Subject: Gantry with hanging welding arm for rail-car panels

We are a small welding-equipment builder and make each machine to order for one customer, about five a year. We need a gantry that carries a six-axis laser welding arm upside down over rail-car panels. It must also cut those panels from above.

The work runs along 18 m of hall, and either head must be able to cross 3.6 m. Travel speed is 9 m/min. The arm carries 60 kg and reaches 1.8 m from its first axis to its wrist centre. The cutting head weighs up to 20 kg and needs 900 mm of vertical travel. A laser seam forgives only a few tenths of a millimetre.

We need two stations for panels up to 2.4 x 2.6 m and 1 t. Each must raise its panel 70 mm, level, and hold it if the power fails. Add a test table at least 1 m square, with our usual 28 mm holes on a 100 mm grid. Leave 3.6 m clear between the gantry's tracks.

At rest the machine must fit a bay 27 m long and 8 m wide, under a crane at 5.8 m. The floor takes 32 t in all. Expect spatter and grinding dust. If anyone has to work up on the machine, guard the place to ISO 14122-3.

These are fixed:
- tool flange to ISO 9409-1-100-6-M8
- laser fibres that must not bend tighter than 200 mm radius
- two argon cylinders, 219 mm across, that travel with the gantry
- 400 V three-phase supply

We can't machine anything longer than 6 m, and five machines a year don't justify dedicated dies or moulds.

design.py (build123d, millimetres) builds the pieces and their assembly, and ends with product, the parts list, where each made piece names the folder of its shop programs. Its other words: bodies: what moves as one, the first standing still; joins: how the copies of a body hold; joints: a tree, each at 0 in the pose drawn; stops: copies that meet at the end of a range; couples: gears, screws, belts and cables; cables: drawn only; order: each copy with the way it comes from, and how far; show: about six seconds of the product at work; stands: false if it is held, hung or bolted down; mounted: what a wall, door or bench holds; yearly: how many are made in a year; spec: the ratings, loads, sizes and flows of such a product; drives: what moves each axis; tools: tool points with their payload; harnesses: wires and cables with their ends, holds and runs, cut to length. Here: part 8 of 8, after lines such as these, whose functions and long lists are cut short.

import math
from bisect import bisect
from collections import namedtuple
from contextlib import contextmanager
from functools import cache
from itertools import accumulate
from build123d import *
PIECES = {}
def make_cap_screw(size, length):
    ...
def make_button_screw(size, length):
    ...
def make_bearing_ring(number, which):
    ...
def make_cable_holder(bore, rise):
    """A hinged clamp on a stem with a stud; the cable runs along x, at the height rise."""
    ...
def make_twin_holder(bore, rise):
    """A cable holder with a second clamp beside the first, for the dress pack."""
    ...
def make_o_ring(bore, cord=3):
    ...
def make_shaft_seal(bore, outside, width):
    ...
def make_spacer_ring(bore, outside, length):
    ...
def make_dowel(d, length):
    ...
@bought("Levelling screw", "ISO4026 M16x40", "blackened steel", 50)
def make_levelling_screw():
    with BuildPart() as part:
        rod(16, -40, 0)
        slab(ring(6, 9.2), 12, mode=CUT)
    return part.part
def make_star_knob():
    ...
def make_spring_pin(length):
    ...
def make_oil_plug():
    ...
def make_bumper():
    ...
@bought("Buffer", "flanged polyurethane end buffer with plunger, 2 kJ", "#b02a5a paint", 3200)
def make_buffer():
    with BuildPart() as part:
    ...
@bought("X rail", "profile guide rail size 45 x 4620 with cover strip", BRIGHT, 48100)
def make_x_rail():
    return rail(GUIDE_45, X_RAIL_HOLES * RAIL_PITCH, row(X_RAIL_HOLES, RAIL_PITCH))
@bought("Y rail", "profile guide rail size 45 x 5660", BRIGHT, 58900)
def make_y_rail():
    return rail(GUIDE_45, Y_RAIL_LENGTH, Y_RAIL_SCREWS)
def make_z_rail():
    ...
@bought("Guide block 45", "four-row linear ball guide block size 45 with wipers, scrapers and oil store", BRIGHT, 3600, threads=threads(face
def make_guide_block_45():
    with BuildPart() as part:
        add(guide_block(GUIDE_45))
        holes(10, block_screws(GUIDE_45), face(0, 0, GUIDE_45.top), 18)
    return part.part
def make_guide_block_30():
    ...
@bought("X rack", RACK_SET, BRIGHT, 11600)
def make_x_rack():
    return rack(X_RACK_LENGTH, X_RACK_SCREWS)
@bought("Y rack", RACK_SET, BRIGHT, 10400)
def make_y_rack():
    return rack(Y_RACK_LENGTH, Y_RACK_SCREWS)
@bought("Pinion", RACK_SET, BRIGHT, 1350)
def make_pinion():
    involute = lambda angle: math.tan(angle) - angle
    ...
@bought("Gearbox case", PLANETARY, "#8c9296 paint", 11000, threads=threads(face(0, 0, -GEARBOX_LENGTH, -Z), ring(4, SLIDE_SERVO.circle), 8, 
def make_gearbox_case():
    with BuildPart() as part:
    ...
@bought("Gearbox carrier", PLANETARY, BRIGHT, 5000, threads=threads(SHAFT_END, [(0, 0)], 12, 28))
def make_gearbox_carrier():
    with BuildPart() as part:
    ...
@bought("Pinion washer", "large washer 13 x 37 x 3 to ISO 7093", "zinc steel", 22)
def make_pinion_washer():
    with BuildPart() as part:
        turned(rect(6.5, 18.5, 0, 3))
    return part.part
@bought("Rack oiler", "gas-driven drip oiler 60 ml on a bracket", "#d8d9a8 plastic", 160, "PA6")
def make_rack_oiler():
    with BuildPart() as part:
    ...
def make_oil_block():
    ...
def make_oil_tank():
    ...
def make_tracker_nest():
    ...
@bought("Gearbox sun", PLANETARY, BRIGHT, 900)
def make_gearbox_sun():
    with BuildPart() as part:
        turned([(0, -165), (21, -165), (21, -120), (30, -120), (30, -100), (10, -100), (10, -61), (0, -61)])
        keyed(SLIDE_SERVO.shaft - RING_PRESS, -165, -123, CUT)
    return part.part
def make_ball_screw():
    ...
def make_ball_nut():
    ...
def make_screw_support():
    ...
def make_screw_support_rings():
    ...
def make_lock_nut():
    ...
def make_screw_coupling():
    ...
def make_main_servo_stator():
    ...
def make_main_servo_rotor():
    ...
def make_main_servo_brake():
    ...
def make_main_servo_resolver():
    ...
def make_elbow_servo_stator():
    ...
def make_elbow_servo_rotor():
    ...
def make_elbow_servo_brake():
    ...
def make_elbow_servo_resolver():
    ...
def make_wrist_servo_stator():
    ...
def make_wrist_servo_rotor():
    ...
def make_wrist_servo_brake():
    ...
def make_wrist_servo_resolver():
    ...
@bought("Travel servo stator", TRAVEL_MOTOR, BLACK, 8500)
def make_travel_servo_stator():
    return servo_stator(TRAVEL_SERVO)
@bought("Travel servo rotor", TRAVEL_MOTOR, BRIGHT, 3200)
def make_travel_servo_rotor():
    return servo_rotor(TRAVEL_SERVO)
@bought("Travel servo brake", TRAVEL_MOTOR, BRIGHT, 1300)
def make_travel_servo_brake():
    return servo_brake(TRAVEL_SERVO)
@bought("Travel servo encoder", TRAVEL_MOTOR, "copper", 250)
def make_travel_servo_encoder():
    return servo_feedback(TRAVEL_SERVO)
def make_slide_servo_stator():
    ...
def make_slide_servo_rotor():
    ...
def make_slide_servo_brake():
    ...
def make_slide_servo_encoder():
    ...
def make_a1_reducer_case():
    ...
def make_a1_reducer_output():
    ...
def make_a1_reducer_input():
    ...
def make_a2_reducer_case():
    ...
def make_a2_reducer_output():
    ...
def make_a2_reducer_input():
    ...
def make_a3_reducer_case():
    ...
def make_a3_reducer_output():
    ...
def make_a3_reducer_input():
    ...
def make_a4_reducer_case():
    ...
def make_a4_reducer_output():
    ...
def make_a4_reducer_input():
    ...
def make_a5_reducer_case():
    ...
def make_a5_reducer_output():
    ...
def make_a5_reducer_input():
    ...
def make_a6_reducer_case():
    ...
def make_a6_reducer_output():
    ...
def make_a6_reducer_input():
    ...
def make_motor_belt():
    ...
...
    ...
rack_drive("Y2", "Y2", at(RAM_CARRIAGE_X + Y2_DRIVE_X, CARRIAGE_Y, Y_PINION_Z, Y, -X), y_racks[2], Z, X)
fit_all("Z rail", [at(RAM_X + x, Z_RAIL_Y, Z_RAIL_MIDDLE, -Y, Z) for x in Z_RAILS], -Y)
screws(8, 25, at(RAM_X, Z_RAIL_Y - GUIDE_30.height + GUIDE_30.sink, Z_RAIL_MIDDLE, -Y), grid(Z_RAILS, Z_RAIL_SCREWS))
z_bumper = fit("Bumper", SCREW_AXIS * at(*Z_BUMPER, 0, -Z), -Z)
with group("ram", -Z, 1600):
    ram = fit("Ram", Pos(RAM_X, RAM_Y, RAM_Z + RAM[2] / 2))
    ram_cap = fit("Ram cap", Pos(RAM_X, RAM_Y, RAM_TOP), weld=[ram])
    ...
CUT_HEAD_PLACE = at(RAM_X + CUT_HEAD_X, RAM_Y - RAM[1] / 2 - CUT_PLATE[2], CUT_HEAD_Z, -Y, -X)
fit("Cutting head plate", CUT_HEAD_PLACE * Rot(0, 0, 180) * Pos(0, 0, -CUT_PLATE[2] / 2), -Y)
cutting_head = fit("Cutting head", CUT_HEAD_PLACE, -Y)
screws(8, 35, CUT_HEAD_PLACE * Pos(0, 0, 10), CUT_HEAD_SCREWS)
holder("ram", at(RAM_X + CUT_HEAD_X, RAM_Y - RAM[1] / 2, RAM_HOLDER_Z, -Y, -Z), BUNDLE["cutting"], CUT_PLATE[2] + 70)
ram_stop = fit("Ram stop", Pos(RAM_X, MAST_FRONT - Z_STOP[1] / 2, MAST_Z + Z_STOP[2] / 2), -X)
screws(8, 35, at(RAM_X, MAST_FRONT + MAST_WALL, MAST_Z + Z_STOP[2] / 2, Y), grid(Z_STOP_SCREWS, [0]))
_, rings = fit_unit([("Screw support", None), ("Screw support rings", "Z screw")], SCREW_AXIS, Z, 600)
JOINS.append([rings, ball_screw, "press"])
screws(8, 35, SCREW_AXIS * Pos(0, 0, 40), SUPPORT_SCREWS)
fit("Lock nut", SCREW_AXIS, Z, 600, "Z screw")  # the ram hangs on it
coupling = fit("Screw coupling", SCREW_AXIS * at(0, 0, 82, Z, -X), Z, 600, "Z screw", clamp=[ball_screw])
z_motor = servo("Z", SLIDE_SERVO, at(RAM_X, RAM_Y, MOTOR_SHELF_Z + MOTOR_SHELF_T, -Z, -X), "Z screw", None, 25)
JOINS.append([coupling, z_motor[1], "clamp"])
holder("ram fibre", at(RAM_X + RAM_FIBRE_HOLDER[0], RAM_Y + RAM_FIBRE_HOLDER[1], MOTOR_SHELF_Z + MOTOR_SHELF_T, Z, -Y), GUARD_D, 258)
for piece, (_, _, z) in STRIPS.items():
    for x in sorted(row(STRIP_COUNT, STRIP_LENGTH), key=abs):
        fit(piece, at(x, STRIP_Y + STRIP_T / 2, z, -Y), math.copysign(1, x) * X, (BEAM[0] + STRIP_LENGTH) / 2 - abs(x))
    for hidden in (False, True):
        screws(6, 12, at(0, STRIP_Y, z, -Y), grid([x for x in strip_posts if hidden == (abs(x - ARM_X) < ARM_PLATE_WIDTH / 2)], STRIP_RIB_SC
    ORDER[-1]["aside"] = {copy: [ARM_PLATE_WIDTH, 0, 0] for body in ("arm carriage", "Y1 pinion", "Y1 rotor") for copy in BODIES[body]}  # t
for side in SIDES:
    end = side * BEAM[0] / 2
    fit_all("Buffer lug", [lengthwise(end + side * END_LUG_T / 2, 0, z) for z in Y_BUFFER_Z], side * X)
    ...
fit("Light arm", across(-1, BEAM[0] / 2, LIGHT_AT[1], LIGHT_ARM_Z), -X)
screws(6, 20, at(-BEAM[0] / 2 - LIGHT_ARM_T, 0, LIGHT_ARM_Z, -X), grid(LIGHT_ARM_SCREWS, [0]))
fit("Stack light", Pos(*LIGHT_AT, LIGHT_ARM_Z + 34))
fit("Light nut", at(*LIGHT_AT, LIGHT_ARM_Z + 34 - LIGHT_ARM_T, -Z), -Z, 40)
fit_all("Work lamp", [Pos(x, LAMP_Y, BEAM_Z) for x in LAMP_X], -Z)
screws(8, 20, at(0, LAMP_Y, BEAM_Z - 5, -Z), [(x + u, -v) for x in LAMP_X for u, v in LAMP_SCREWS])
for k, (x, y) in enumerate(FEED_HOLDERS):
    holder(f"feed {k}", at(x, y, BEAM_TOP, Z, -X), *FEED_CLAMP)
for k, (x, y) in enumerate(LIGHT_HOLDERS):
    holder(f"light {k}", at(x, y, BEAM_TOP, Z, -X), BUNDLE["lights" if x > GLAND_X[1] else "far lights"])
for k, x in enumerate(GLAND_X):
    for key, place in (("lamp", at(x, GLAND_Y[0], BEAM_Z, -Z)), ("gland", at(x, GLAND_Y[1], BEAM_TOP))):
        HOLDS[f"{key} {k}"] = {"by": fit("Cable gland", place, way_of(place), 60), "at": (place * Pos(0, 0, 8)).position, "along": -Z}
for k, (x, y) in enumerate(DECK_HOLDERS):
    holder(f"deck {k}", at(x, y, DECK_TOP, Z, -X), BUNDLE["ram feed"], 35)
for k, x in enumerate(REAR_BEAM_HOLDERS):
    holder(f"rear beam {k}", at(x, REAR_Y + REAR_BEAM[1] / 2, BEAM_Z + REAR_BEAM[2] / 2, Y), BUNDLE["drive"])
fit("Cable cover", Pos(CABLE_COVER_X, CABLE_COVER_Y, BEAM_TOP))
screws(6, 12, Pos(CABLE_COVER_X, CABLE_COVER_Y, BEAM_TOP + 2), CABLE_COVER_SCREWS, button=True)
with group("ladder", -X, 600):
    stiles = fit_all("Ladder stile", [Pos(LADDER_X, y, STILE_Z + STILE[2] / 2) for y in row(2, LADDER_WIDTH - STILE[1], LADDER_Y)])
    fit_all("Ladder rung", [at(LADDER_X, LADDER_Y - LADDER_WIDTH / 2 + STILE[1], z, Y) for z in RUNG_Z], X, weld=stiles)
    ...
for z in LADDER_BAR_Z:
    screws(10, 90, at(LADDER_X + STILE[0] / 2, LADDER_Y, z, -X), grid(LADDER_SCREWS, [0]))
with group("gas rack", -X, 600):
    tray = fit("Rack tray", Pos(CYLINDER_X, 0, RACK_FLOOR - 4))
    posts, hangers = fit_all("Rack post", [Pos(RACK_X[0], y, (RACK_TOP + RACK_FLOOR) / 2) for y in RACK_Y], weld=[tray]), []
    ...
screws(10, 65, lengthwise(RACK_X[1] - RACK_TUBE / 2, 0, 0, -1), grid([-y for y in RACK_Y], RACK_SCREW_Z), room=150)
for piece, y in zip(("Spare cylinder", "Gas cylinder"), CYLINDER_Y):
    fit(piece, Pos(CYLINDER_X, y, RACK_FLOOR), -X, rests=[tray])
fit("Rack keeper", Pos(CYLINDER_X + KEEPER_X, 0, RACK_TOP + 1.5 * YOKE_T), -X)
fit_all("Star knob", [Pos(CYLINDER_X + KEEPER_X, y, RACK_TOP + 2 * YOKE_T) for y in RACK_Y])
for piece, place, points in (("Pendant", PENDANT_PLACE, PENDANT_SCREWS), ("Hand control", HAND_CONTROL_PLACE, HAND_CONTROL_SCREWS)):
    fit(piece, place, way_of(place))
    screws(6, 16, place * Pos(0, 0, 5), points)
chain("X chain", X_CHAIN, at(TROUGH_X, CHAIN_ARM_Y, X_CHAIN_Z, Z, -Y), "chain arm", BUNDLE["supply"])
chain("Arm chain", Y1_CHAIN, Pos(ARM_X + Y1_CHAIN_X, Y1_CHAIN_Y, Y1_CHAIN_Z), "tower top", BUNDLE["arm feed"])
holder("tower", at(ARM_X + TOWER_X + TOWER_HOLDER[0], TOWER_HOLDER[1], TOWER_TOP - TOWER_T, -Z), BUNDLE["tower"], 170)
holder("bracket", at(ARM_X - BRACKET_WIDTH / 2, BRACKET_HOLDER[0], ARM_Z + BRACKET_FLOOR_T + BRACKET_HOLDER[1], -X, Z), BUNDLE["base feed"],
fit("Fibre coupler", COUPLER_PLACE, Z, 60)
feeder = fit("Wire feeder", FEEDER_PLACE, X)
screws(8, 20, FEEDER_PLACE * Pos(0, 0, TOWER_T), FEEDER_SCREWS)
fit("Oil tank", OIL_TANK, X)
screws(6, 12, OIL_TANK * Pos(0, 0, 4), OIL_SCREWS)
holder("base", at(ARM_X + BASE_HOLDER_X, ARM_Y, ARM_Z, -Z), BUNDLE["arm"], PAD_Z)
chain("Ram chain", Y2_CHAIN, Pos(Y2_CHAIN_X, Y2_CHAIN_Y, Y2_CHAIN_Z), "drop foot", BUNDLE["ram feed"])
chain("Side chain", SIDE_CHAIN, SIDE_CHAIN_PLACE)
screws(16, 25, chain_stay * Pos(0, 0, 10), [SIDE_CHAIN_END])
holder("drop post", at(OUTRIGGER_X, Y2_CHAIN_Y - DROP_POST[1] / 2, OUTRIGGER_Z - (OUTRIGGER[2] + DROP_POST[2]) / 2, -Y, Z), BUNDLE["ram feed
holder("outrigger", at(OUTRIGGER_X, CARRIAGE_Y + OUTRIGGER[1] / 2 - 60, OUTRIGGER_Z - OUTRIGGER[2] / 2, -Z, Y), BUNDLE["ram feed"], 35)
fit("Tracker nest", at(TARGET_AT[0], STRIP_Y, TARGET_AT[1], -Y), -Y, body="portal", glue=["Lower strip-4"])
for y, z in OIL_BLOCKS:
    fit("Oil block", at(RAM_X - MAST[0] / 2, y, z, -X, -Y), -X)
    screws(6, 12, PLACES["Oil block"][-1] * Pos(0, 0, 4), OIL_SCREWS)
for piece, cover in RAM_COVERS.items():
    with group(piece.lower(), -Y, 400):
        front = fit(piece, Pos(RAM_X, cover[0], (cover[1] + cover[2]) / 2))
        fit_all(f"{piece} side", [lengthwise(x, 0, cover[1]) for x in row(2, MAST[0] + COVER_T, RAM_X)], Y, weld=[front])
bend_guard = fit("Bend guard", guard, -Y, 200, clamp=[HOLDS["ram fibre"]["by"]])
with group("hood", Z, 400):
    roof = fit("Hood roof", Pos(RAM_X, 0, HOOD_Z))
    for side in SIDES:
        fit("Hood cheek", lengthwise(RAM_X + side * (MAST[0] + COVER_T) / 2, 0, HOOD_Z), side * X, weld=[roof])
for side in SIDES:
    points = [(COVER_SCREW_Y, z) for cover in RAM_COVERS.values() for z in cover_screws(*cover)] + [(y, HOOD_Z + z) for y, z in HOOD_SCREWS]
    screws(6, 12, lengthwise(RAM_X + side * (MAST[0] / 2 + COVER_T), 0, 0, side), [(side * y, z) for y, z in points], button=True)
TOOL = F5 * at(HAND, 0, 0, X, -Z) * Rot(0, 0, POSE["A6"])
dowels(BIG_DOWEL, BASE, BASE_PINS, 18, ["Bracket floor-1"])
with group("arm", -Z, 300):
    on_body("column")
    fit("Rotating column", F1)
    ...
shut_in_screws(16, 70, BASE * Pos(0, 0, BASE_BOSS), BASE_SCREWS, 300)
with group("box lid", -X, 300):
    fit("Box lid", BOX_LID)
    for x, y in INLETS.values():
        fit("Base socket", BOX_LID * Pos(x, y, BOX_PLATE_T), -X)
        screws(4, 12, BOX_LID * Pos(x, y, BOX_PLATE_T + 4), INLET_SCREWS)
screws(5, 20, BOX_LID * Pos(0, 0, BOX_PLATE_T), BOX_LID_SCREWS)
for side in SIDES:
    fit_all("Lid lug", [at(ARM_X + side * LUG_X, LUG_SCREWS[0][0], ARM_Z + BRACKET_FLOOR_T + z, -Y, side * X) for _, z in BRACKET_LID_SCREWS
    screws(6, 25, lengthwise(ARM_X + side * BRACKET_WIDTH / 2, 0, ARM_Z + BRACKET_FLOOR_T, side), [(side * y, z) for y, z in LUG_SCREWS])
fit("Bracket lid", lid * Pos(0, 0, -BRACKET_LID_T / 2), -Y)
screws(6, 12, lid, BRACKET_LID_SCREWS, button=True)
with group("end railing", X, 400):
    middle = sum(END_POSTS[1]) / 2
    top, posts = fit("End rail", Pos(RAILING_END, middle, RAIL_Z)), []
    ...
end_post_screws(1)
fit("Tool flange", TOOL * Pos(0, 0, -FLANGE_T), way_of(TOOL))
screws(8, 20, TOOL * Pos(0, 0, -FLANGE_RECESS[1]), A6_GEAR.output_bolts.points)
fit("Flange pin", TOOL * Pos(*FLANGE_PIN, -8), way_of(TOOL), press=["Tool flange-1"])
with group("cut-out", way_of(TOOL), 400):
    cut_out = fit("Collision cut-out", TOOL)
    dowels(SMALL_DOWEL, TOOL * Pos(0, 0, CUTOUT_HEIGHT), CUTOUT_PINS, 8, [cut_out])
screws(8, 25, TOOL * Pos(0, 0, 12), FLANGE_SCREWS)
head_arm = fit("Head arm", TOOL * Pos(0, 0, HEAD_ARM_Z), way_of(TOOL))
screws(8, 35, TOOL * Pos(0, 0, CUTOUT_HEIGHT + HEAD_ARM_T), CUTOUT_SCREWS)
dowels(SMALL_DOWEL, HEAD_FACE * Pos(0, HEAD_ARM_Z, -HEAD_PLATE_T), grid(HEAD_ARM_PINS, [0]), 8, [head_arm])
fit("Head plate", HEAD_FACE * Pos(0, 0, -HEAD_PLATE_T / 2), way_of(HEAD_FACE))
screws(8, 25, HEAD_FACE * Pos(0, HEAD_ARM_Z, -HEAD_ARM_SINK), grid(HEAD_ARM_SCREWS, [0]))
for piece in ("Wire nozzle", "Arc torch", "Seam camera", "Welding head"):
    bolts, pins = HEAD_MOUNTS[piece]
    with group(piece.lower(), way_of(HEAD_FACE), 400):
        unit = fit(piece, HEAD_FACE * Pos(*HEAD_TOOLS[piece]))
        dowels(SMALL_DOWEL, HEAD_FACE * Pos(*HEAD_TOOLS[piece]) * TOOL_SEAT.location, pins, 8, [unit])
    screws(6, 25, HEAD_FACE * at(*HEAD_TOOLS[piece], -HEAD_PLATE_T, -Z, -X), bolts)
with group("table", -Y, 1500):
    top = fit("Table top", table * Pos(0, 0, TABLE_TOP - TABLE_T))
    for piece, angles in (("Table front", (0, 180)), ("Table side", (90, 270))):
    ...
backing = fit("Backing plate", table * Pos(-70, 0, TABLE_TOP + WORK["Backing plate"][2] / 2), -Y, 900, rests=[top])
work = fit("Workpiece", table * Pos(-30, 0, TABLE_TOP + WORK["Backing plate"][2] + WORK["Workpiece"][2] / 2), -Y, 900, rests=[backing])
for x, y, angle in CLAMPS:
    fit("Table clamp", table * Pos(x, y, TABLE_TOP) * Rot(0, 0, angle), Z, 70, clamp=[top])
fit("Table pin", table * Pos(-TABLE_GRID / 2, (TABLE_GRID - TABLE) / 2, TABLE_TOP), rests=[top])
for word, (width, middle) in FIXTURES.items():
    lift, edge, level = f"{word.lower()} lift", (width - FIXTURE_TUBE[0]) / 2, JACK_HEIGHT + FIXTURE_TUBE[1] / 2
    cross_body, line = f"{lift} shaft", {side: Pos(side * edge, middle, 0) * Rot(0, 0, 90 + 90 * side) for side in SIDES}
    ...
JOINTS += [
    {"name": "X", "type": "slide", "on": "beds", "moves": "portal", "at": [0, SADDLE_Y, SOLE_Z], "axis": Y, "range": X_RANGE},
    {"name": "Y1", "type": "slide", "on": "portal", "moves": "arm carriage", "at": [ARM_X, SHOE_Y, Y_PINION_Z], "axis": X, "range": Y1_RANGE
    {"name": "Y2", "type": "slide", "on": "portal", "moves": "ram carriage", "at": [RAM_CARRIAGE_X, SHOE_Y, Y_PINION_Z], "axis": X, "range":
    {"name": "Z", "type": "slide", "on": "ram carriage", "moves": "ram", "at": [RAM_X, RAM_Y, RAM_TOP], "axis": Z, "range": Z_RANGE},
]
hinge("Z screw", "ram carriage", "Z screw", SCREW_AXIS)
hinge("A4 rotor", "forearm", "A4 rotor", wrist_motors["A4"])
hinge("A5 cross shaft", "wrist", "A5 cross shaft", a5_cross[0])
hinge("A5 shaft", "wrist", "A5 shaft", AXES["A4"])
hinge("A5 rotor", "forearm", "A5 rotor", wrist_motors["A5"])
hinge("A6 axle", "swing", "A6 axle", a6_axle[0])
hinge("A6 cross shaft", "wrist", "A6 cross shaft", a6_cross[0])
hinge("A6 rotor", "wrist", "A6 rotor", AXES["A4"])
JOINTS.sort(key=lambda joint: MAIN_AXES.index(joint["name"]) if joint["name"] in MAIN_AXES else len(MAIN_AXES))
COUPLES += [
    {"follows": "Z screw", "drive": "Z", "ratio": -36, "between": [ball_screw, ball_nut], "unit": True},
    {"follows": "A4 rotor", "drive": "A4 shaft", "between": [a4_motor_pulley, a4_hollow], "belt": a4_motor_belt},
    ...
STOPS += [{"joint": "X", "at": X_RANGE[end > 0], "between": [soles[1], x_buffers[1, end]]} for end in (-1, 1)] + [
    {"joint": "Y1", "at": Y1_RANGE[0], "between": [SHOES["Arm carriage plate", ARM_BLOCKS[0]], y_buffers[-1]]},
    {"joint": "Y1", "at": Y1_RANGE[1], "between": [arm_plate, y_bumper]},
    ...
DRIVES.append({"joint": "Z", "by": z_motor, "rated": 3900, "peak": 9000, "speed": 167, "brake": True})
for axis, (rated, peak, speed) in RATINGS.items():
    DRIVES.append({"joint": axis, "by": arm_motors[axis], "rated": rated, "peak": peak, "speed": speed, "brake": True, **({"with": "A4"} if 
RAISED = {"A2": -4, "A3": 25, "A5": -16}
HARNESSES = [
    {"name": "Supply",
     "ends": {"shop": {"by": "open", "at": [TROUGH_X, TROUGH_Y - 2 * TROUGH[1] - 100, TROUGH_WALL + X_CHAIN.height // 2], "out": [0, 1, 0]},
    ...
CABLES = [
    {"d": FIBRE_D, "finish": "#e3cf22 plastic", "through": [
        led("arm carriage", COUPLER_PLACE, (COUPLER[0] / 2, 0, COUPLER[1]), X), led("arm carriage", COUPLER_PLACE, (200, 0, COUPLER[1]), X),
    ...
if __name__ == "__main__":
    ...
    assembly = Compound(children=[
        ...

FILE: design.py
        *[place * make_door_handle() for place in PLACES["Door handle"]],  # Door handle
        *[place * make_door_hinge() for place in PLACES["Door hinge"]],  # Door hinge
        *[place * make_door_hinge_leaf() for place in PLACES["Door hinge leaf"]],  # Door hinge leaf
        *[place * make_latch_bar() for place in PLACES["Latch bar"]],  # Latch bar
        *[place * make_cap_screw(4, 12) for place in PLACES["Screw M4x12"]],  # Screw M4x12
        *[place * make_cabinet_roof() for place in PLACES["Cabinet roof"]],  # Cabinet roof
        *[place * make_valve_panel() for place in PLACES["Valve panel"]],  # Valve panel
        *[place * make_earth_stud() for place in PLACES["Earth stud"]],  # Earth stud
        *[place * make_arm_carriage_plate() for place in PLACES["Arm carriage plate"]],  # Arm carriage plate
        *[place * make_shoe_tongue() for place in PLACES["Shoe tongue"]],  # Shoe tongue
        *[place * make_lower_shoe() for place in PLACES["Lower shoe"]],  # Lower shoe
        *[place * make_upper_shoe() for place in PLACES["Upper shoe"]],  # Upper shoe
        *[place * make_bracket_floor() for place in PLACES["Bracket floor"]],  # Bracket floor
        *[place * make_bracket_cheek() for place in PLACES["Bracket cheek"]],  # Bracket cheek
        *[place * make_bracket_roof() for place in PLACES["Bracket roof"]],  # Bracket roof
        *[place * make_tower_cheek() for place in PLACES["Tower cheek"]],  # Tower cheek
        *[place * make_tower_front() for place in PLACES["Tower front"]],  # Tower front
        *[place * make_tower_brow() for place in PLACES["Tower brow"]],  # Tower brow
        *[place * make_tower_roof() for place in PLACES["Tower roof"]],  # Tower roof
        *[place * make_boom_post() for place in PLACES["Boom post"]],  # Boom post
        *[place * make_boom() for place in PLACES["Boom"]],  # Boom
        *[place * make_boom_plug() for place in PLACES["Boom plug"]],  # Boom plug
        *[place * make_slide_servo_stator() for place in PLACES["Slide servo stator"]],  # Slide servo stator
        *[place * make_slide_servo_rotor() for place in PLACES["Slide servo rotor"]],  # Slide servo rotor
        *[place * make_slide_servo_brake() for place in PLACES["Slide servo brake"]],  # Slide servo brake
        *[place * make_slide_servo_encoder() for place in PLACES["Slide servo encoder"]],  # Slide servo encoder
        *[place * make_balancer() for place in PLACES["Balancer"]],  # Balancer
        *[place * make_cap_screw(8, 50) for place in PLACES["Screw M8x50"]],  # Screw M8x50
        *[place * make_ram_carriage_plate() for place in PLACES["Ram carriage plate"]],  # Ram carriage plate
        *[place * make_mast() for place in PLACES["Mast"]],  # Mast
        *[place * make_mast_seat() for place in PLACES["Mast seat"]],  # Mast seat
        *[place * make_bearing_shelf() for place in PLACES["Bearing shelf"]],  # Bearing shelf
        *[place * make_motor_shelf() for place in PLACES["Motor shelf"]],  # Motor shelf
        *[place * make_outrigger() for place in PLACES["Outrigger"]],  # Outrigger
        *[place * make_drop_post() for place in PLACES["Drop post"]],  # Drop post
        *[place * make_drop_foot() for place in PLACES["Drop foot"]],  # Drop foot

        *[place * make_chain_shelf() for place in PLACES["Chain shelf"]],  # Chain shelf
        *[place * make_chain_stay() for place in PLACES["Chain stay"]],  # Chain stay
        *[place * make_bumper() for place in PLACES["Bumper"]],  # Bumper
        *[place * make_z_rail() for place in PLACES["Z rail"]],  # Z rail
        *[place * make_ram() for place in PLACES["Ram"]],  # Ram
        *[place * make_ram_cap() for place in PLACES["Ram cap"]],  # Ram cap
        *[place * make_guide_block_30() for place in PLACES["Guide block 30"]],  # Guide block 30
        *[place * make_ball_nut() for place in PLACES["Ball nut"]],  # Ball nut
        *[place * make_ball_screw() for place in PLACES["Ball screw"]],  # Ball screw
        *[place * make_cap_screw(8, 30) for place in PLACES["Screw M8x30"]],  # Screw M8x30
        *[place * make_cutting_head_plate() for place in PLACES["Cutting head plate"]],  # Cutting head plate
        *[place * make_cutting_head() for place in PLACES["Cutting head"]],  # Cutting head
        *[place * make_cable_holder(22, 85) for place in PLACES["Cable holder 22x85"]],  # Cable holder 22x85
        *[place * make_ram_stop() for place in PLACES["Ram stop"]],  # Ram stop
        *[place * make_ram_lug() for place in PLACES["Ram lug"]],  # Ram lug
        *[place * make_screw_support() for place in PLACES["Screw support"]],  # Screw support
        *[place * make_screw_support_rings() for place in PLACES["Screw support rings"]],  # Screw support rings
        *[place * make_lock_nut() for place in PLACES["Lock nut"]],  # Lock nut
        *[place * make_screw_coupling() for place in PLACES["Screw coupling"]],  # Screw coupling
        *[place * make_cable_holder(28, 258) for place in PLACES["Cable holder 28x258"]],  # Cable holder 28x258
        *[place * make_bend_guard() for place in PLACES["Bend guard"]],  # Bend guard
        *[place * make_middle_strip() for place in PLACES["Middle strip"]],  # Middle strip
        *[place * make_lower_strip() for place in PLACES["Lower strip"]],  # Lower strip
        *[place * make_buffer_lug() for place in PLACES["Buffer lug"]],  # Buffer lug
        *[place * make_limit_switch() for place in PLACES["Limit switch"]],  # Limit switch
        *[place * make_light_arm() for place in PLACES["Light arm"]],  # Light arm
        *[place * make_cap_screw(6, 20) for place in PLACES["Screw M6x20"]],  # Screw M6x20
        *[place * make_stack_light() for place in PLACES["Stack light"]],  # Stack light
        *[place * make_light_nut() for place in PLACES["Light nut"]],  # Light nut
        *[place * make_work_lamp() for place in PLACES["Work lamp"]],  # Work lamp
        *[place * make_cable_holder(48, 31) for place in PLACES["Cable holder 48x31"]],  # Cable holder 48x31
        *[place * make_cable_holder(15, 30) for place in PLACES["Cable holder 15x30"]],  # Cable holder 15x30
        *[place * make_cable_holder(13, 30) for place in PLACES["Cable holder 13x30"]],  # Cable holder 13x30
        *[place * make_cable_gland() for place in PLACES["Cable gland"]],  # Cable gland
        *[place * make_cable_holder(30, 35) for place in PLACES["Cable holder 30x35"]],  # Cable holder 30x35
        *[place * make_cable_cover() for place in PLACES["Cable cover"]],  # Cable cover
        *[place * make_ladder_stile() for place in PLACES["Ladder stile"]],  # Ladder stile
        *[place * make_ladder_rung() for place in PLACES["Ladder rung"]],  # Ladder rung
        *[place * make_ladder_bar() for place in PLACES["Ladder bar"]],  # Ladder bar
        *[place * make_cage_hoop() for place in PLACES["Cage hoop"]],  # Cage hoop
        *[place * make_cage_bar() for place in PLACES["Cage bar"]],  # Cage bar
        *[place * make_cap_screw(10, 90) for place in PLACES["Screw M10x90"]],  # Screw M10x90
        *[place * make_rack_tray() for place in PLACES["Rack tray"]],  # Rack tray
        *[place * make_rack_post() for place in PLACES["Rack post"]],  # Rack post
        *[place * make_rack_rail() for place in PLACES["Rack rail"]],  # Rack rail
        *[place * make_rack_hanger() for place in PLACES["Rack hanger"]],  # Rack hanger
        *[place * make_rack_yoke() for place in PLACES["Rack yoke"]],  # Rack yoke
        *[place * make_cap_screw(10, 65) for place in PLACES["Screw M10x65"]],  # Screw M10x65
        *[place * make_spare_cylinder() for place in PLACES["Spare cylinder"]],  # Spare cylinder
        *[place * make_gas_cylinder() for place in PLACES["Gas cylinder"]],  # Gas cylinder
        *[place * make_rack_keeper() for place in PLACES["Rack keeper"]],  # Rack keeper
        *[place * make_star_knob() for place in PLACES["Star knob"]],  # Star knob
        *[place * make_pendant() for place in PLACES["Pendant"]],  # Pendant
        *[place * make_hand_control() for place in PLACES["Hand control"]],  # Hand control
        *[place * make_x_chain_anchor() for place in PLACES["X chain anchor"]],  # X chain anchor
        *[place * make_x_chain() for place in PLACES["X chain"]],  # X chain
        *[place * make_cable_holder(43, 35) for place in PLACES["Cable holder 43x35"]],  # Cable holder 43x35
        *[place * make_arm_chain_anchor() for place in PLACES["Arm chain anchor"]],  # Arm chain anchor
        *[place * make_arm_chain() for place in PLACES["Arm chain"]],  # Arm chain
        *[place * make_cable_holder(48, 35) for place in PLACES["Cable holder 48x35"]],  # Cable holder 48x35
        *[place * make_cable_holder(34, 170) for place in PLACES["Cable holder 34x170"]],  # Cable holder 34x170
        *[place * make_cable_holder(36, 60) for place in PLACES["Cable holder 36x60"]],  # Cable holder 36x60
        *[place * make_fibre_coupler() for place in PLACES["Fibre coupler"]],  # Fibre coupler
        *[place * make_wire_feeder() for place in PLACES["Wire feeder"]],  # Wire feeder
        *[place * make_oil_tank() for place in PLACES["Oil tank"]],  # Oil tank
        *[place * make_cable_holder(33, 150) for place in PLACES["Cable holder 33x150"]],  # Cable holder 33x150
        *[place * make_ram_chain_anchor() for place in PLACES["Ram chain anchor"]],  # Ram chain anchor
        *[place * make_ram_chain() for place in PLACES["Ram chain"]],  # Ram chain
        *[place * make_side_chain() for place in PLACES["Side chain"]],  # Side chain
        *[place * make_cap_screw(16, 25) for place in PLACES["Screw M16x25"]],  # Screw M16x25
        *[place * make_tracker_nest() for place in PLACES["Tracker nest"]],  # Tracker nest
        *[place * make_oil_block() for place in PLACES["Oil block"]],  # Oil block
        *[place * make_ram_housing() for place in PLACES["Ram housing"]],  # Ram housing
        *[place * make_ram_housing_side() for place in PLACES["Ram housing side"]],  # Ram housing side
        *[place * make_ram_top_cover() for place in PLACES["Ram top cover"]],  # Ram top cover
        *[place * make_ram_top_cover_side() for place in PLACES["Ram top cover side"]],  # Ram top cover side
        *[place * make_hood_roof() for place in PLACES["Hood roof"]],  # Hood roof
        *[place * make_hood_cheek() for place in PLACES["Hood cheek"]],  # Hood cheek
        *[place * make_rotating_column() for place in PLACES["Rotating column"]],  # Rotating column
        *[place * make_o_ring(78) for place in PLACES["O-ring 78x3"]],  # O-ring 78x3
        *[place * make_a1_reducer_case() for place in PLACES["A1 reducer case"]],  # A1 reducer case
        *[place * make_a1_reducer_output() for place in PLACES["A1 reducer output"]],  # A1 reducer output
        *[place * make_a1_reducer_input() for place in PLACES["A1 reducer input"]],  # A1 reducer input
        *[place * make_o_ring(373) for place in PLACES["O-ring 373x3"]],  # O-ring 373x3
        *[place * make_main_servo_stator() for place in PLACES["Main servo stator"]],  # Main servo stator
        *[place * make_main_servo_rotor() for place in PLACES["Main servo rotor"]],  # Main servo rotor
        *[place * make_main_servo_brake() for place in PLACES["Main servo brake"]],  # Main servo brake
        *[place * make_main_servo_resolver() for place in PLACES["Main servo resolver"]],  # Main servo resolver
        *[place * make_cap_screw(12, 30) for place in PLACES["Screw M12x30"]],  # Screw M12x30
        *[place * make_arm_base() for place in PLACES["Arm base"]],  # Arm base
        *[place * make_cap_screw(16, 50) for place in PLACES["Screw M16x50"]],  # Screw M16x50
        *[place * make_guard_tube() for place in PLACES["Guard tube"]],  # Guard tube
        *[place * make_stop_bush() for place in PLACES["Stop bush"]],  # Stop bush
        *[place * make_stop_sleeve() for place in PLACES["Stop sleeve"]],  # Stop sleeve
        *[place * make_toggle_pivot() for place in PLACES["Toggle pivot"]],  # Toggle pivot
        *[place * make_stop_toggle() for place in PLACES["Stop toggle"]],  # Stop toggle
        *[place * make_toggle_washer() for place in PLACES["Toggle washer"]],  # Toggle washer
        *[place * make_box_back() for place in PLACES["Box back"]],  # Box back
        *[place * make_box_wall() for place in PLACES["Box wall"]],  # Box wall
        *[place * make_cable_bush() for place in PLACES["Cable bush"]],  # Cable bush
        *[place * make_board_pillar() for place in PLACES["Board pillar"]],  # Board pillar
        *[place * make_resolver_board() for place in PLACES["Resolver board"]],  # Resolver board
        *[place * make_cap_screw(3, 6) for place in PLACES["Screw M3x6"]],  # Screw M3x6
        *[place * make_a2_reducer_case() for place in PLACES["A2 reducer case"]],  # A2 reducer case
        *[place * make_a2_reducer_output() for place in PLACES["A2 reducer output"]],  # A2 reducer output
        *[place * make_a2_reducer_input() for place in PLACES["A2 reducer input"]],  # A2 reducer input
        *[place * make_o_ring(248) for place in PLACES["O-ring 248x3"]],  # O-ring 248x3
        *[place * make_cap_screw(12, 45) for place in PLACES["Screw M12x45"]],  # Screw M12x45
        *[place * make_oil_plug() for place in PLACES["Oil plug"]],  # Oil plug
        *[place * make_link_arm() for place in PLACES["Link arm"]],  # Link arm
        *[place * make_shoulder_ring() for place in PLACES["Shoulder ring"]],  # Shoulder ring
        *[place * make_cap_screw(16, 60) for place in PLACES["Screw M16x60"]],  # Screw M16x60
        *[place * make_forearm() for place in PLACES["Forearm"]],  # Forearm
        *[place * make_a3_reducer_case() for place in PLACES["A3 reducer case"]],  # A3 reducer case
        *[place * make_a3_reducer_output() for place in PLACES["A3 reducer output"]],  # A3 reducer output
        *[place * make_a3_reducer_input() for place in PLACES["A3 reducer input"]],  # A3 reducer input
        *[place * make_o_ring(203) for place in PLACES["O-ring 203x3"]],  # O-ring 203x3
        *[place * make_elbow_servo_stator() for place in PLACES["Elbow servo stator"]],  # Elbow servo stator
        *[place * make_elbow_servo_rotor() for place in PLACES["Elbow servo rotor"]],  # Elbow servo rotor
        *[place * make_elbow_servo_brake() for place in PLACES["Elbow servo brake"]],  # Elbow servo brake
        *[place * make_elbow_servo_resolver() for place in PLACES["Elbow servo resolver"]],  # Elbow servo resolver
        *[place * make_cap_screw(12, 35) for place in PLACES["Screw M12x35"]],  # Screw M12x35
        *[place * make_elbow_ring() for place in PLACES["Elbow ring"]],  # Elbow ring
        *[place * make_cap_screw(12, 55) for place in PLACES["Screw M12x55"]],  # Screw M12x55
        *[place * make_shoulder_lid() for place in PLACES["Shoulder lid"]],  # Shoulder lid
        *[place * make_button_screw(6, 16) for place in PLACES["Button screw M6x16"]],  # Button screw M6x16
        *[place * make_elbow_lid() for place in PLACES["Elbow lid"]],  # Elbow lid
        *[place * make_wrist_housing() for place in PLACES["Wrist housing"]],  # Wrist housing
        *[place * make_wrist_buffer() for place in PLACES["Wrist buffer"]],  # Wrist buffer
        *[place * make_o_ring(70, 3) for place in PLACES["O-ring 70x3"]],  # O-ring 70x3
        *[place * make_a6_shaft() for place in PLACES["A6 shaft"]],  # A6 shaft
        *[place * make_bearing_ring("6901", "outer") for place in PLACES["Bearing 6901 outer"]],  # Bearing 6901 outer
        *[place * make_bearing_ring("6901", "inner") for place in PLACES["Bearing 6901 inner"]],  # Bearing 6901 inner
        *[place * make_spacer_ring(12, 17, 2) for place in PLACES["Spacer ring 12x17x2"]],  # Spacer ring 12x17x2
        *[place * make_mitre_gear() for place in PLACES["Mitre gear"]],  # Mitre gear
        *[place * make_spring_pin(28) for place in PLACES["Spring pin 28"]],  # Spring pin 28
        *[place * make_a5_shaft() for place in PLACES["A5 shaft"]],  # A5 shaft
        *[place * make_steady_bush() for place in PLACES["Steady bush"]],  # Steady bush
        *[place * make_hollow_mitre_gear() for place in PLACES["Hollow mitre gear"]],  # Hollow mitre gear
        *[place * make_spring_pin(8) for place in PLACES["Spring pin 8"]],  # Spring pin 8
        *[place * make_shaft_nose() for place in PLACES["Shaft nose"]],  # Shaft nose
        *[place * make_shaft_seal(12, 20, 4) for place in PLACES["Shaft seal 12x20x4"]],  # Shaft seal 12x20x4
        *[place * make_spacer_ring(20, 24, 18) for place in PLACES["Spacer ring 20x24x18"]],  # Spacer ring 20x24x18
        *[place * make_a4_reducer_case() for place in PLACES["A4 reducer case"]],  # A4 reducer case
        *[place * make_a4_reducer_output() for place in PLACES["A4 reducer output"]],  # A4 reducer output
        *[place * make_a4_reducer_input() for place in PLACES["A4 reducer input"]],  # A4 reducer input
        *[place * make_shaft_seal(20, 28, 4) for place in PLACES["Shaft seal 20x28x4"]],  # Shaft seal 20x28x4
        *[place * make_bearing_ring("6804", "outer") for place in PLACES["Bearing 6804 outer"]],  # Bearing 6804 outer
        *[place * make_bearing_ring("6804", "inner") for place in PLACES["Bearing 6804 inner"]],  # Bearing 6804 inner
        *[place * make_cap_screw(8, 60) for place in PLACES["Screw M8x60"]],  # Screw M8x60
        *[place * make_bearing_ring("6704", "outer") for place in PLACES["Bearing 6704 outer"]],  # Bearing 6704 outer
        *[place * make_bearing_ring("6704", "inner") for place in PLACES["Bearing 6704 inner"]],  # Bearing 6704 inner
        *[place * make_a4_shaft() for place in PLACES["A4 shaft"]],  # A4 shaft
        *[place * make_spring_pin(10) for place in PLACES["Spring pin 10"]],  # Spring pin 10
        *[place * make_drive_key() for place in PLACES["Drive key"]],  # Drive key
        *[place * make_swing_housing() for place in PLACES["Swing housing"]],  # Swing housing
        *[place * make_shaft_seal(55, 68, 8) for place in PLACES["Shaft seal 55x68x8"]],  # Shaft seal 55x68x8
        *[place * make_bearing_ring("6811", "outer") for place in PLACES["Bearing 6811 outer"]],  # Bearing 6811 outer
        *[place * make_bearing_ring("6811", "inner") for place in PLACES["Bearing 6811 inner"]],  # Bearing 6811 inner
        *[place * make_o_ring(96, 2) for place in PLACES["O-ring 96x2"]],  # O-ring 96x2
        *[place * make_a6_reducer_case() for place in PLACES["A6 reducer case"]],  # A6 reducer case
        *[place * make_a6_reducer_output() for place in PLACES["A6 reducer output"]],  # A6 reducer output
        *[place * make_a6_reducer_input() for place in PLACES["A6 reducer input"]],  # A6 reducer input
        *[place * make_a5_reducer_case() for place in PLACES["A5 reducer case"]],  # A5 reducer case
        *[place * make_a5_reducer_output() for place in PLACES["A5 reducer output"]],  # A5 reducer output
        *[place * make_a5_reducer_input() for place in PLACES["A5 reducer input"]],  # A5 reducer input
        *[place * make_cap_screw(8, 40) for place in PLACES["Screw M8x40"]],  # Screw M8x40
        *[place * make_bearing_cartridge() for place in PLACES["Bearing cartridge"]],  # Bearing cartridge
        *[place * make_shaft_seal(12, 24, 6) for place in PLACES["Shaft seal 12x24x6"]],  # Shaft seal 12x24x6
        *[place * make_o_ring(52, 2) for place in PLACES["O-ring 52x2"]],  # O-ring 52x2
        *[place * make_bearing_ring("6001", "outer") for place in PLACES["Bearing 6001 outer"]],  # Bearing 6001 outer
        *[place * make_bearing_ring("6001", "inner") for place in PLACES["Bearing 6001 inner"]],  # Bearing 6001 inner
        *[place * make_cross_shaft() for place in PLACES["Cross shaft"]],  # Cross shaft
        *[place * make_spacer_ring(12, 17, 9) for place in PLACES["Spacer ring 12x17x9"]],  # Spacer ring 12x17x9
        *[place * make_wrist_pulley() for place in PLACES["Wrist pulley"]],  # Wrist pulley
        *[place * make_a5_belt() for place in PLACES["A5 belt"]],  # A5 belt
        *[place * make_idler_stud() for place in PLACES["Idler stud"]],  # Idler stud
        *[place * make_idler_roller() for place in PLACES["Idler roller"]],  # Idler roller

        *[place * make_cap_screw(6, 30) for place in PLACES["Screw M6x30"]],  # Screw M6x30
        *[place * make_a6_belt() for place in PLACES["A6 belt"]],  # A6 belt
        *[place * make_wrist_cover() for place in PLACES["Wrist cover"]],  # Wrist cover
        *[place * make_cap_screw(5, 20) for place in PLACES["Screw M5x20"]],  # Screw M5x20
        *[place * make_motor_plate() for place in PLACES["Motor plate"]],  # Motor plate
        *[place * make_motor_spacer() for place in PLACES["Motor spacer"]],  # Motor spacer
        *[place * make_wrist_servo_stator() for place in PLACES["Wrist servo stator"]],  # Wrist servo stator
        *[place * make_wrist_servo_rotor() for place in PLACES["Wrist servo rotor"]],  # Wrist servo rotor
        *[place * make_wrist_servo_brake() for place in PLACES["Wrist servo brake"]],  # Wrist servo brake
        *[place * make_wrist_servo_resolver() for place in PLACES["Wrist servo resolver"]],  # Wrist servo resolver
        *[place * make_cap_screw(6, 75) for place in PLACES["Screw M6x75"]],  # Screw M6x75
        *[place * make_shaft_coupling() for place in PLACES["Shaft coupling"]],  # Shaft coupling
        *[place * make_a5_pulley() for place in PLACES["A5 pulley"]],  # A5 pulley
        *[place * make_motor_pulley() for place in PLACES["Motor pulley"]],  # Motor pulley
        *[place * make_motor_belt() for place in PLACES["Motor belt"]],  # Motor belt
        *[place * make_a4_pulley() for place in PLACES["A4 pulley"]],  # A4 pulley
        *[place * make_bearing_ring("6806", "outer") for place in PLACES["Bearing 6806 outer"]],  # Bearing 6806 outer
        *[place * make_bearing_ring("6806", "inner") for place in PLACES["Bearing 6806 inner"]],  # Bearing 6806 inner
        *[place * make_bridge_pillar() for place in PLACES["Bridge pillar"]],  # Bridge pillar
        *[place * make_bearing_bridge() for place in PLACES["Bearing bridge"]],  # Bearing bridge
        *[place * make_bearing_ring("6809", "outer") for place in PLACES["Bearing 6809 outer"]],  # Bearing 6809 outer
        *[place * make_bearing_ring("6809", "inner") for place in PLACES["Bearing 6809 inner"]],  # Bearing 6809 inner
        *[place * make_circlip() for place in PLACES["Circlip"]],  # Circlip
        *[place * make_bearing_keeper() for place in PLACES["Bearing keeper"]],  # Bearing keeper
        *[place * make_cap_screw(6, 65) for place in PLACES["Screw M6x65"]],  # Screw M6x65
        *[place * make_cap_screw(6, 25) for place in PLACES["Screw M6x25"]],  # Screw M6x25
        *[place * make_twin_holder(49, 330) for place in PLACES["Twin holder 49x330"]],  # Twin holder 49x330
        *[place * make_cable_holder(25, 35) for place in PLACES["Cable holder 25x35"]],  # Cable holder 25x35
        *[place * make_cable_holder(21, 35) for place in PLACES["Cable holder 21x35"]],  # Cable holder 21x35
        *[place * make_twin_holder(49, 40) for place in PLACES["Twin holder 49x40"]],  # Twin holder 49x40
        *[place * make_cable_holder(17, 30) for place in PLACES["Cable holder 17x30"]],  # Cable holder 17x30
        *[place * make_twin_holder(49, 200) for place in PLACES["Twin holder 49x200"]],  # Twin holder 49x200
        *[place * make_cable_holder(33, 84) for place in PLACES["Cable holder 33x84"]],  # Cable holder 33x84
        *[place * make_cap_screw(16, 70) for place in PLACES["Screw M16x70"]],  # Screw M16x70
        *[place * make_box_lid() for place in PLACES["Box lid"]],  # Box lid
        *[place * make_base_socket() for place in PLACES["Base socket"]],  # Base socket
        *[place * make_lid_lug() for place in PLACES["Lid lug"]],  # Lid lug
        *[place * make_bracket_lid() for place in PLACES["Bracket lid"]],  # Bracket lid
        *[place * make_tool_flange() for place in PLACES["Tool flange"]],  # Tool flange
        *[place * make_flange_pin() for place in PLACES["Flange pin"]],  # Flange pin
        *[place * make_collision_cut_out() for place in PLACES["Collision cut-out"]],  # Collision cut-out
        *[place * make_head_arm() for place in PLACES["Head arm"]],  # Head arm
        *[place * make_dowel(6, 16) for place in PLACES["Dowel 6x16"]],  # Dowel 6x16
        *[place * make_head_plate() for place in PLACES["Head plate"]],  # Head plate
        *[place * make_wire_nozzle() for place in PLACES["Wire nozzle"]],  # Wire nozzle
        *[place * make_arc_torch() for place in PLACES["Arc torch"]],  # Arc torch
        *[place * make_seam_camera() for place in PLACES["Seam camera"]],  # Seam camera
        *[place * make_welding_head() for place in PLACES["Welding head"]],  # Welding head
        *[place * make_table_top() for place in PLACES["Table top"]],  # Table top
        *[place * make_table_front() for place in PLACES["Table front"]],  # Table front
        *[place * make_table_side() for place in PLACES["Table side"]],  # Table side
        *[place * make_table_leg() for place in PLACES["Table leg"]],  # Table leg
        *[place * make_leg_plug() for place in PLACES["Leg plug"]],  # Leg plug
        *[place * make_table_foot() for place in PLACES["Table foot"]],  # Table foot
        *[place * make_backing_plate() for place in PLACES["Backing plate"]],  # Backing plate
        *[place * make_workpiece() for place in PLACES["Workpiece"]],  # Workpiece
        *[place * make_table_clamp() for place in PLACES["Table clamp"]],  # Table clamp
        *[place * make_table_pin() for place in PLACES["Table pin"]],  # Table pin
        *[place * make_jack_plate() for place in PLACES["Jack plate"]],  # Jack plate
        *[place * make_bevel_box() for place in PLACES["Bevel box"]],  # Bevel box
        *[place * make_bevel_box_output() for place in PLACES["Bevel box output"]],  # Bevel box output
        *[place * make_bevel_box_input() for place in PLACES["Bevel box input"]],  # Bevel box input
        *[place * make_bevel_box_reverse_output() for place in PLACES["Bevel box reverse output"]],  # Bevel box reverse output
        *[place * make_lift_motor() for place in PLACES["Lift motor"]],  # Lift motor
        *[place * make_lift_motor_shaft() for place in PLACES["Lift motor shaft"]],  # Lift motor shaft
        *[place * make_far_lift_shaft() for place in PLACES["Far lift shaft"]],  # Far lift shaft
        *[place * make_jack_tie() for place in PLACES["Jack tie"]],  # Jack tie
        *[place * make_fixture_jack() for place in PLACES["Fixture jack"]],  # Fixture jack
        *[place * make_jack_worm() for place in PLACES["Jack worm"]],  # Jack worm
        *[place * make_jack_spindle() for place in PLACES["Jack spindle"]],  # Jack spindle
        *[place * make_line_shaft() for place in PLACES["Line shaft"]],  # Line shaft
        *[place * make_far_fixture_rib() for place in PLACES["Far fixture rib"]],  # Far fixture rib
        *[place * make_fixture_rail() for place in PLACES["Fixture rail"]],  # Fixture rail
        *[place * make_lifting_eye() for place in PLACES["Lifting eye"]],  # Lifting eye
        *[place * make_side_kerb() for place in PLACES["Side kerb"]],  # Side kerb
        *[place * make_front_kerb() for place in PLACES["Front kerb"]],  # Front kerb
        *[place * make_fixture_strap() for place in PLACES["Fixture strap"]],  # Fixture strap
        *[place * make_far_fixture_plate() for place in PLACES["Far fixture plate"]],  # Far fixture plate
        *[place * make_near_lift_shaft() for place in PLACES["Near lift shaft"]],  # Near lift shaft
        *[place * make_near_fixture_rib() for place in PLACES["Near fixture rib"]],  # Near fixture rib
        *[place * make_near_fixture_plate() for place in PLACES["Near fixture plate"]],  # Near fixture plate
    ])

product = {
    "name": "Gantry laser welding machine with inverted six-axis arm",
    "yearly": 5,
    "pieces": PIECES,
    "bodies": BODIES,
    "joins": JOINS,  # all welds are MAG fillets
    "joints": JOINTS,
    "stops": STOPS,
    "couples": COUPLES,
    "drives": DRIVES,
    "tools": [{"on": "Tool flange-1", "at": TOOL.position, "payload_kg": 60}, {"on": cutting_head, "at": (CUT_HEAD_PLACE * Pos(0, 320, 70)).position, "payload_kg": 20}],
    "harnesses": HARNESSES,
    "cables": CABLES,
    "order": ORDER,
    "show": [
        {"move": {**RAISED, "Z": 300, "near lift": 60}, "seconds": 0.7},
        {"move": {"X": 3600, "Y1": -300, "Y2": -900, "A1": 45, "A4": 5, "A6": 40}, "seconds": 1.4},
        {"move": {"A2": 0, "A3": -16, "A5": 16, "Z": -475}, "seconds": 0.7},
        {"move": {"X": 4400, "Y1": 500}, "seconds": 1.6, "steady": True},
        {"move": {**RAISED, "Z": 300}, "seconds": 0.6},
        {"move": {"X": 0, "Y1": 0, "Y2": 0, "A1": 0, "A4": 0, "A6": 0}, "seconds": 1.4},
        {"move": {"A2": 0, "A3": 0, "A5": 0, "Z": 0, "near lift": 0, "far lift": 60}, "seconds": 0.6},
    ],
    "stands": False,
    "mounted": [copy for copy in BODIES["beds"] if copy.startswith(("Sleeper", "Jack plate"))] + troughs + feet,
    "spec": {"grams": 25000000,  # an estimate: 22 t for the machine and 3 t for table and fixtures
             "volts": 400, "mates": [["Tool flange-1", "PCD 100"]]},
}
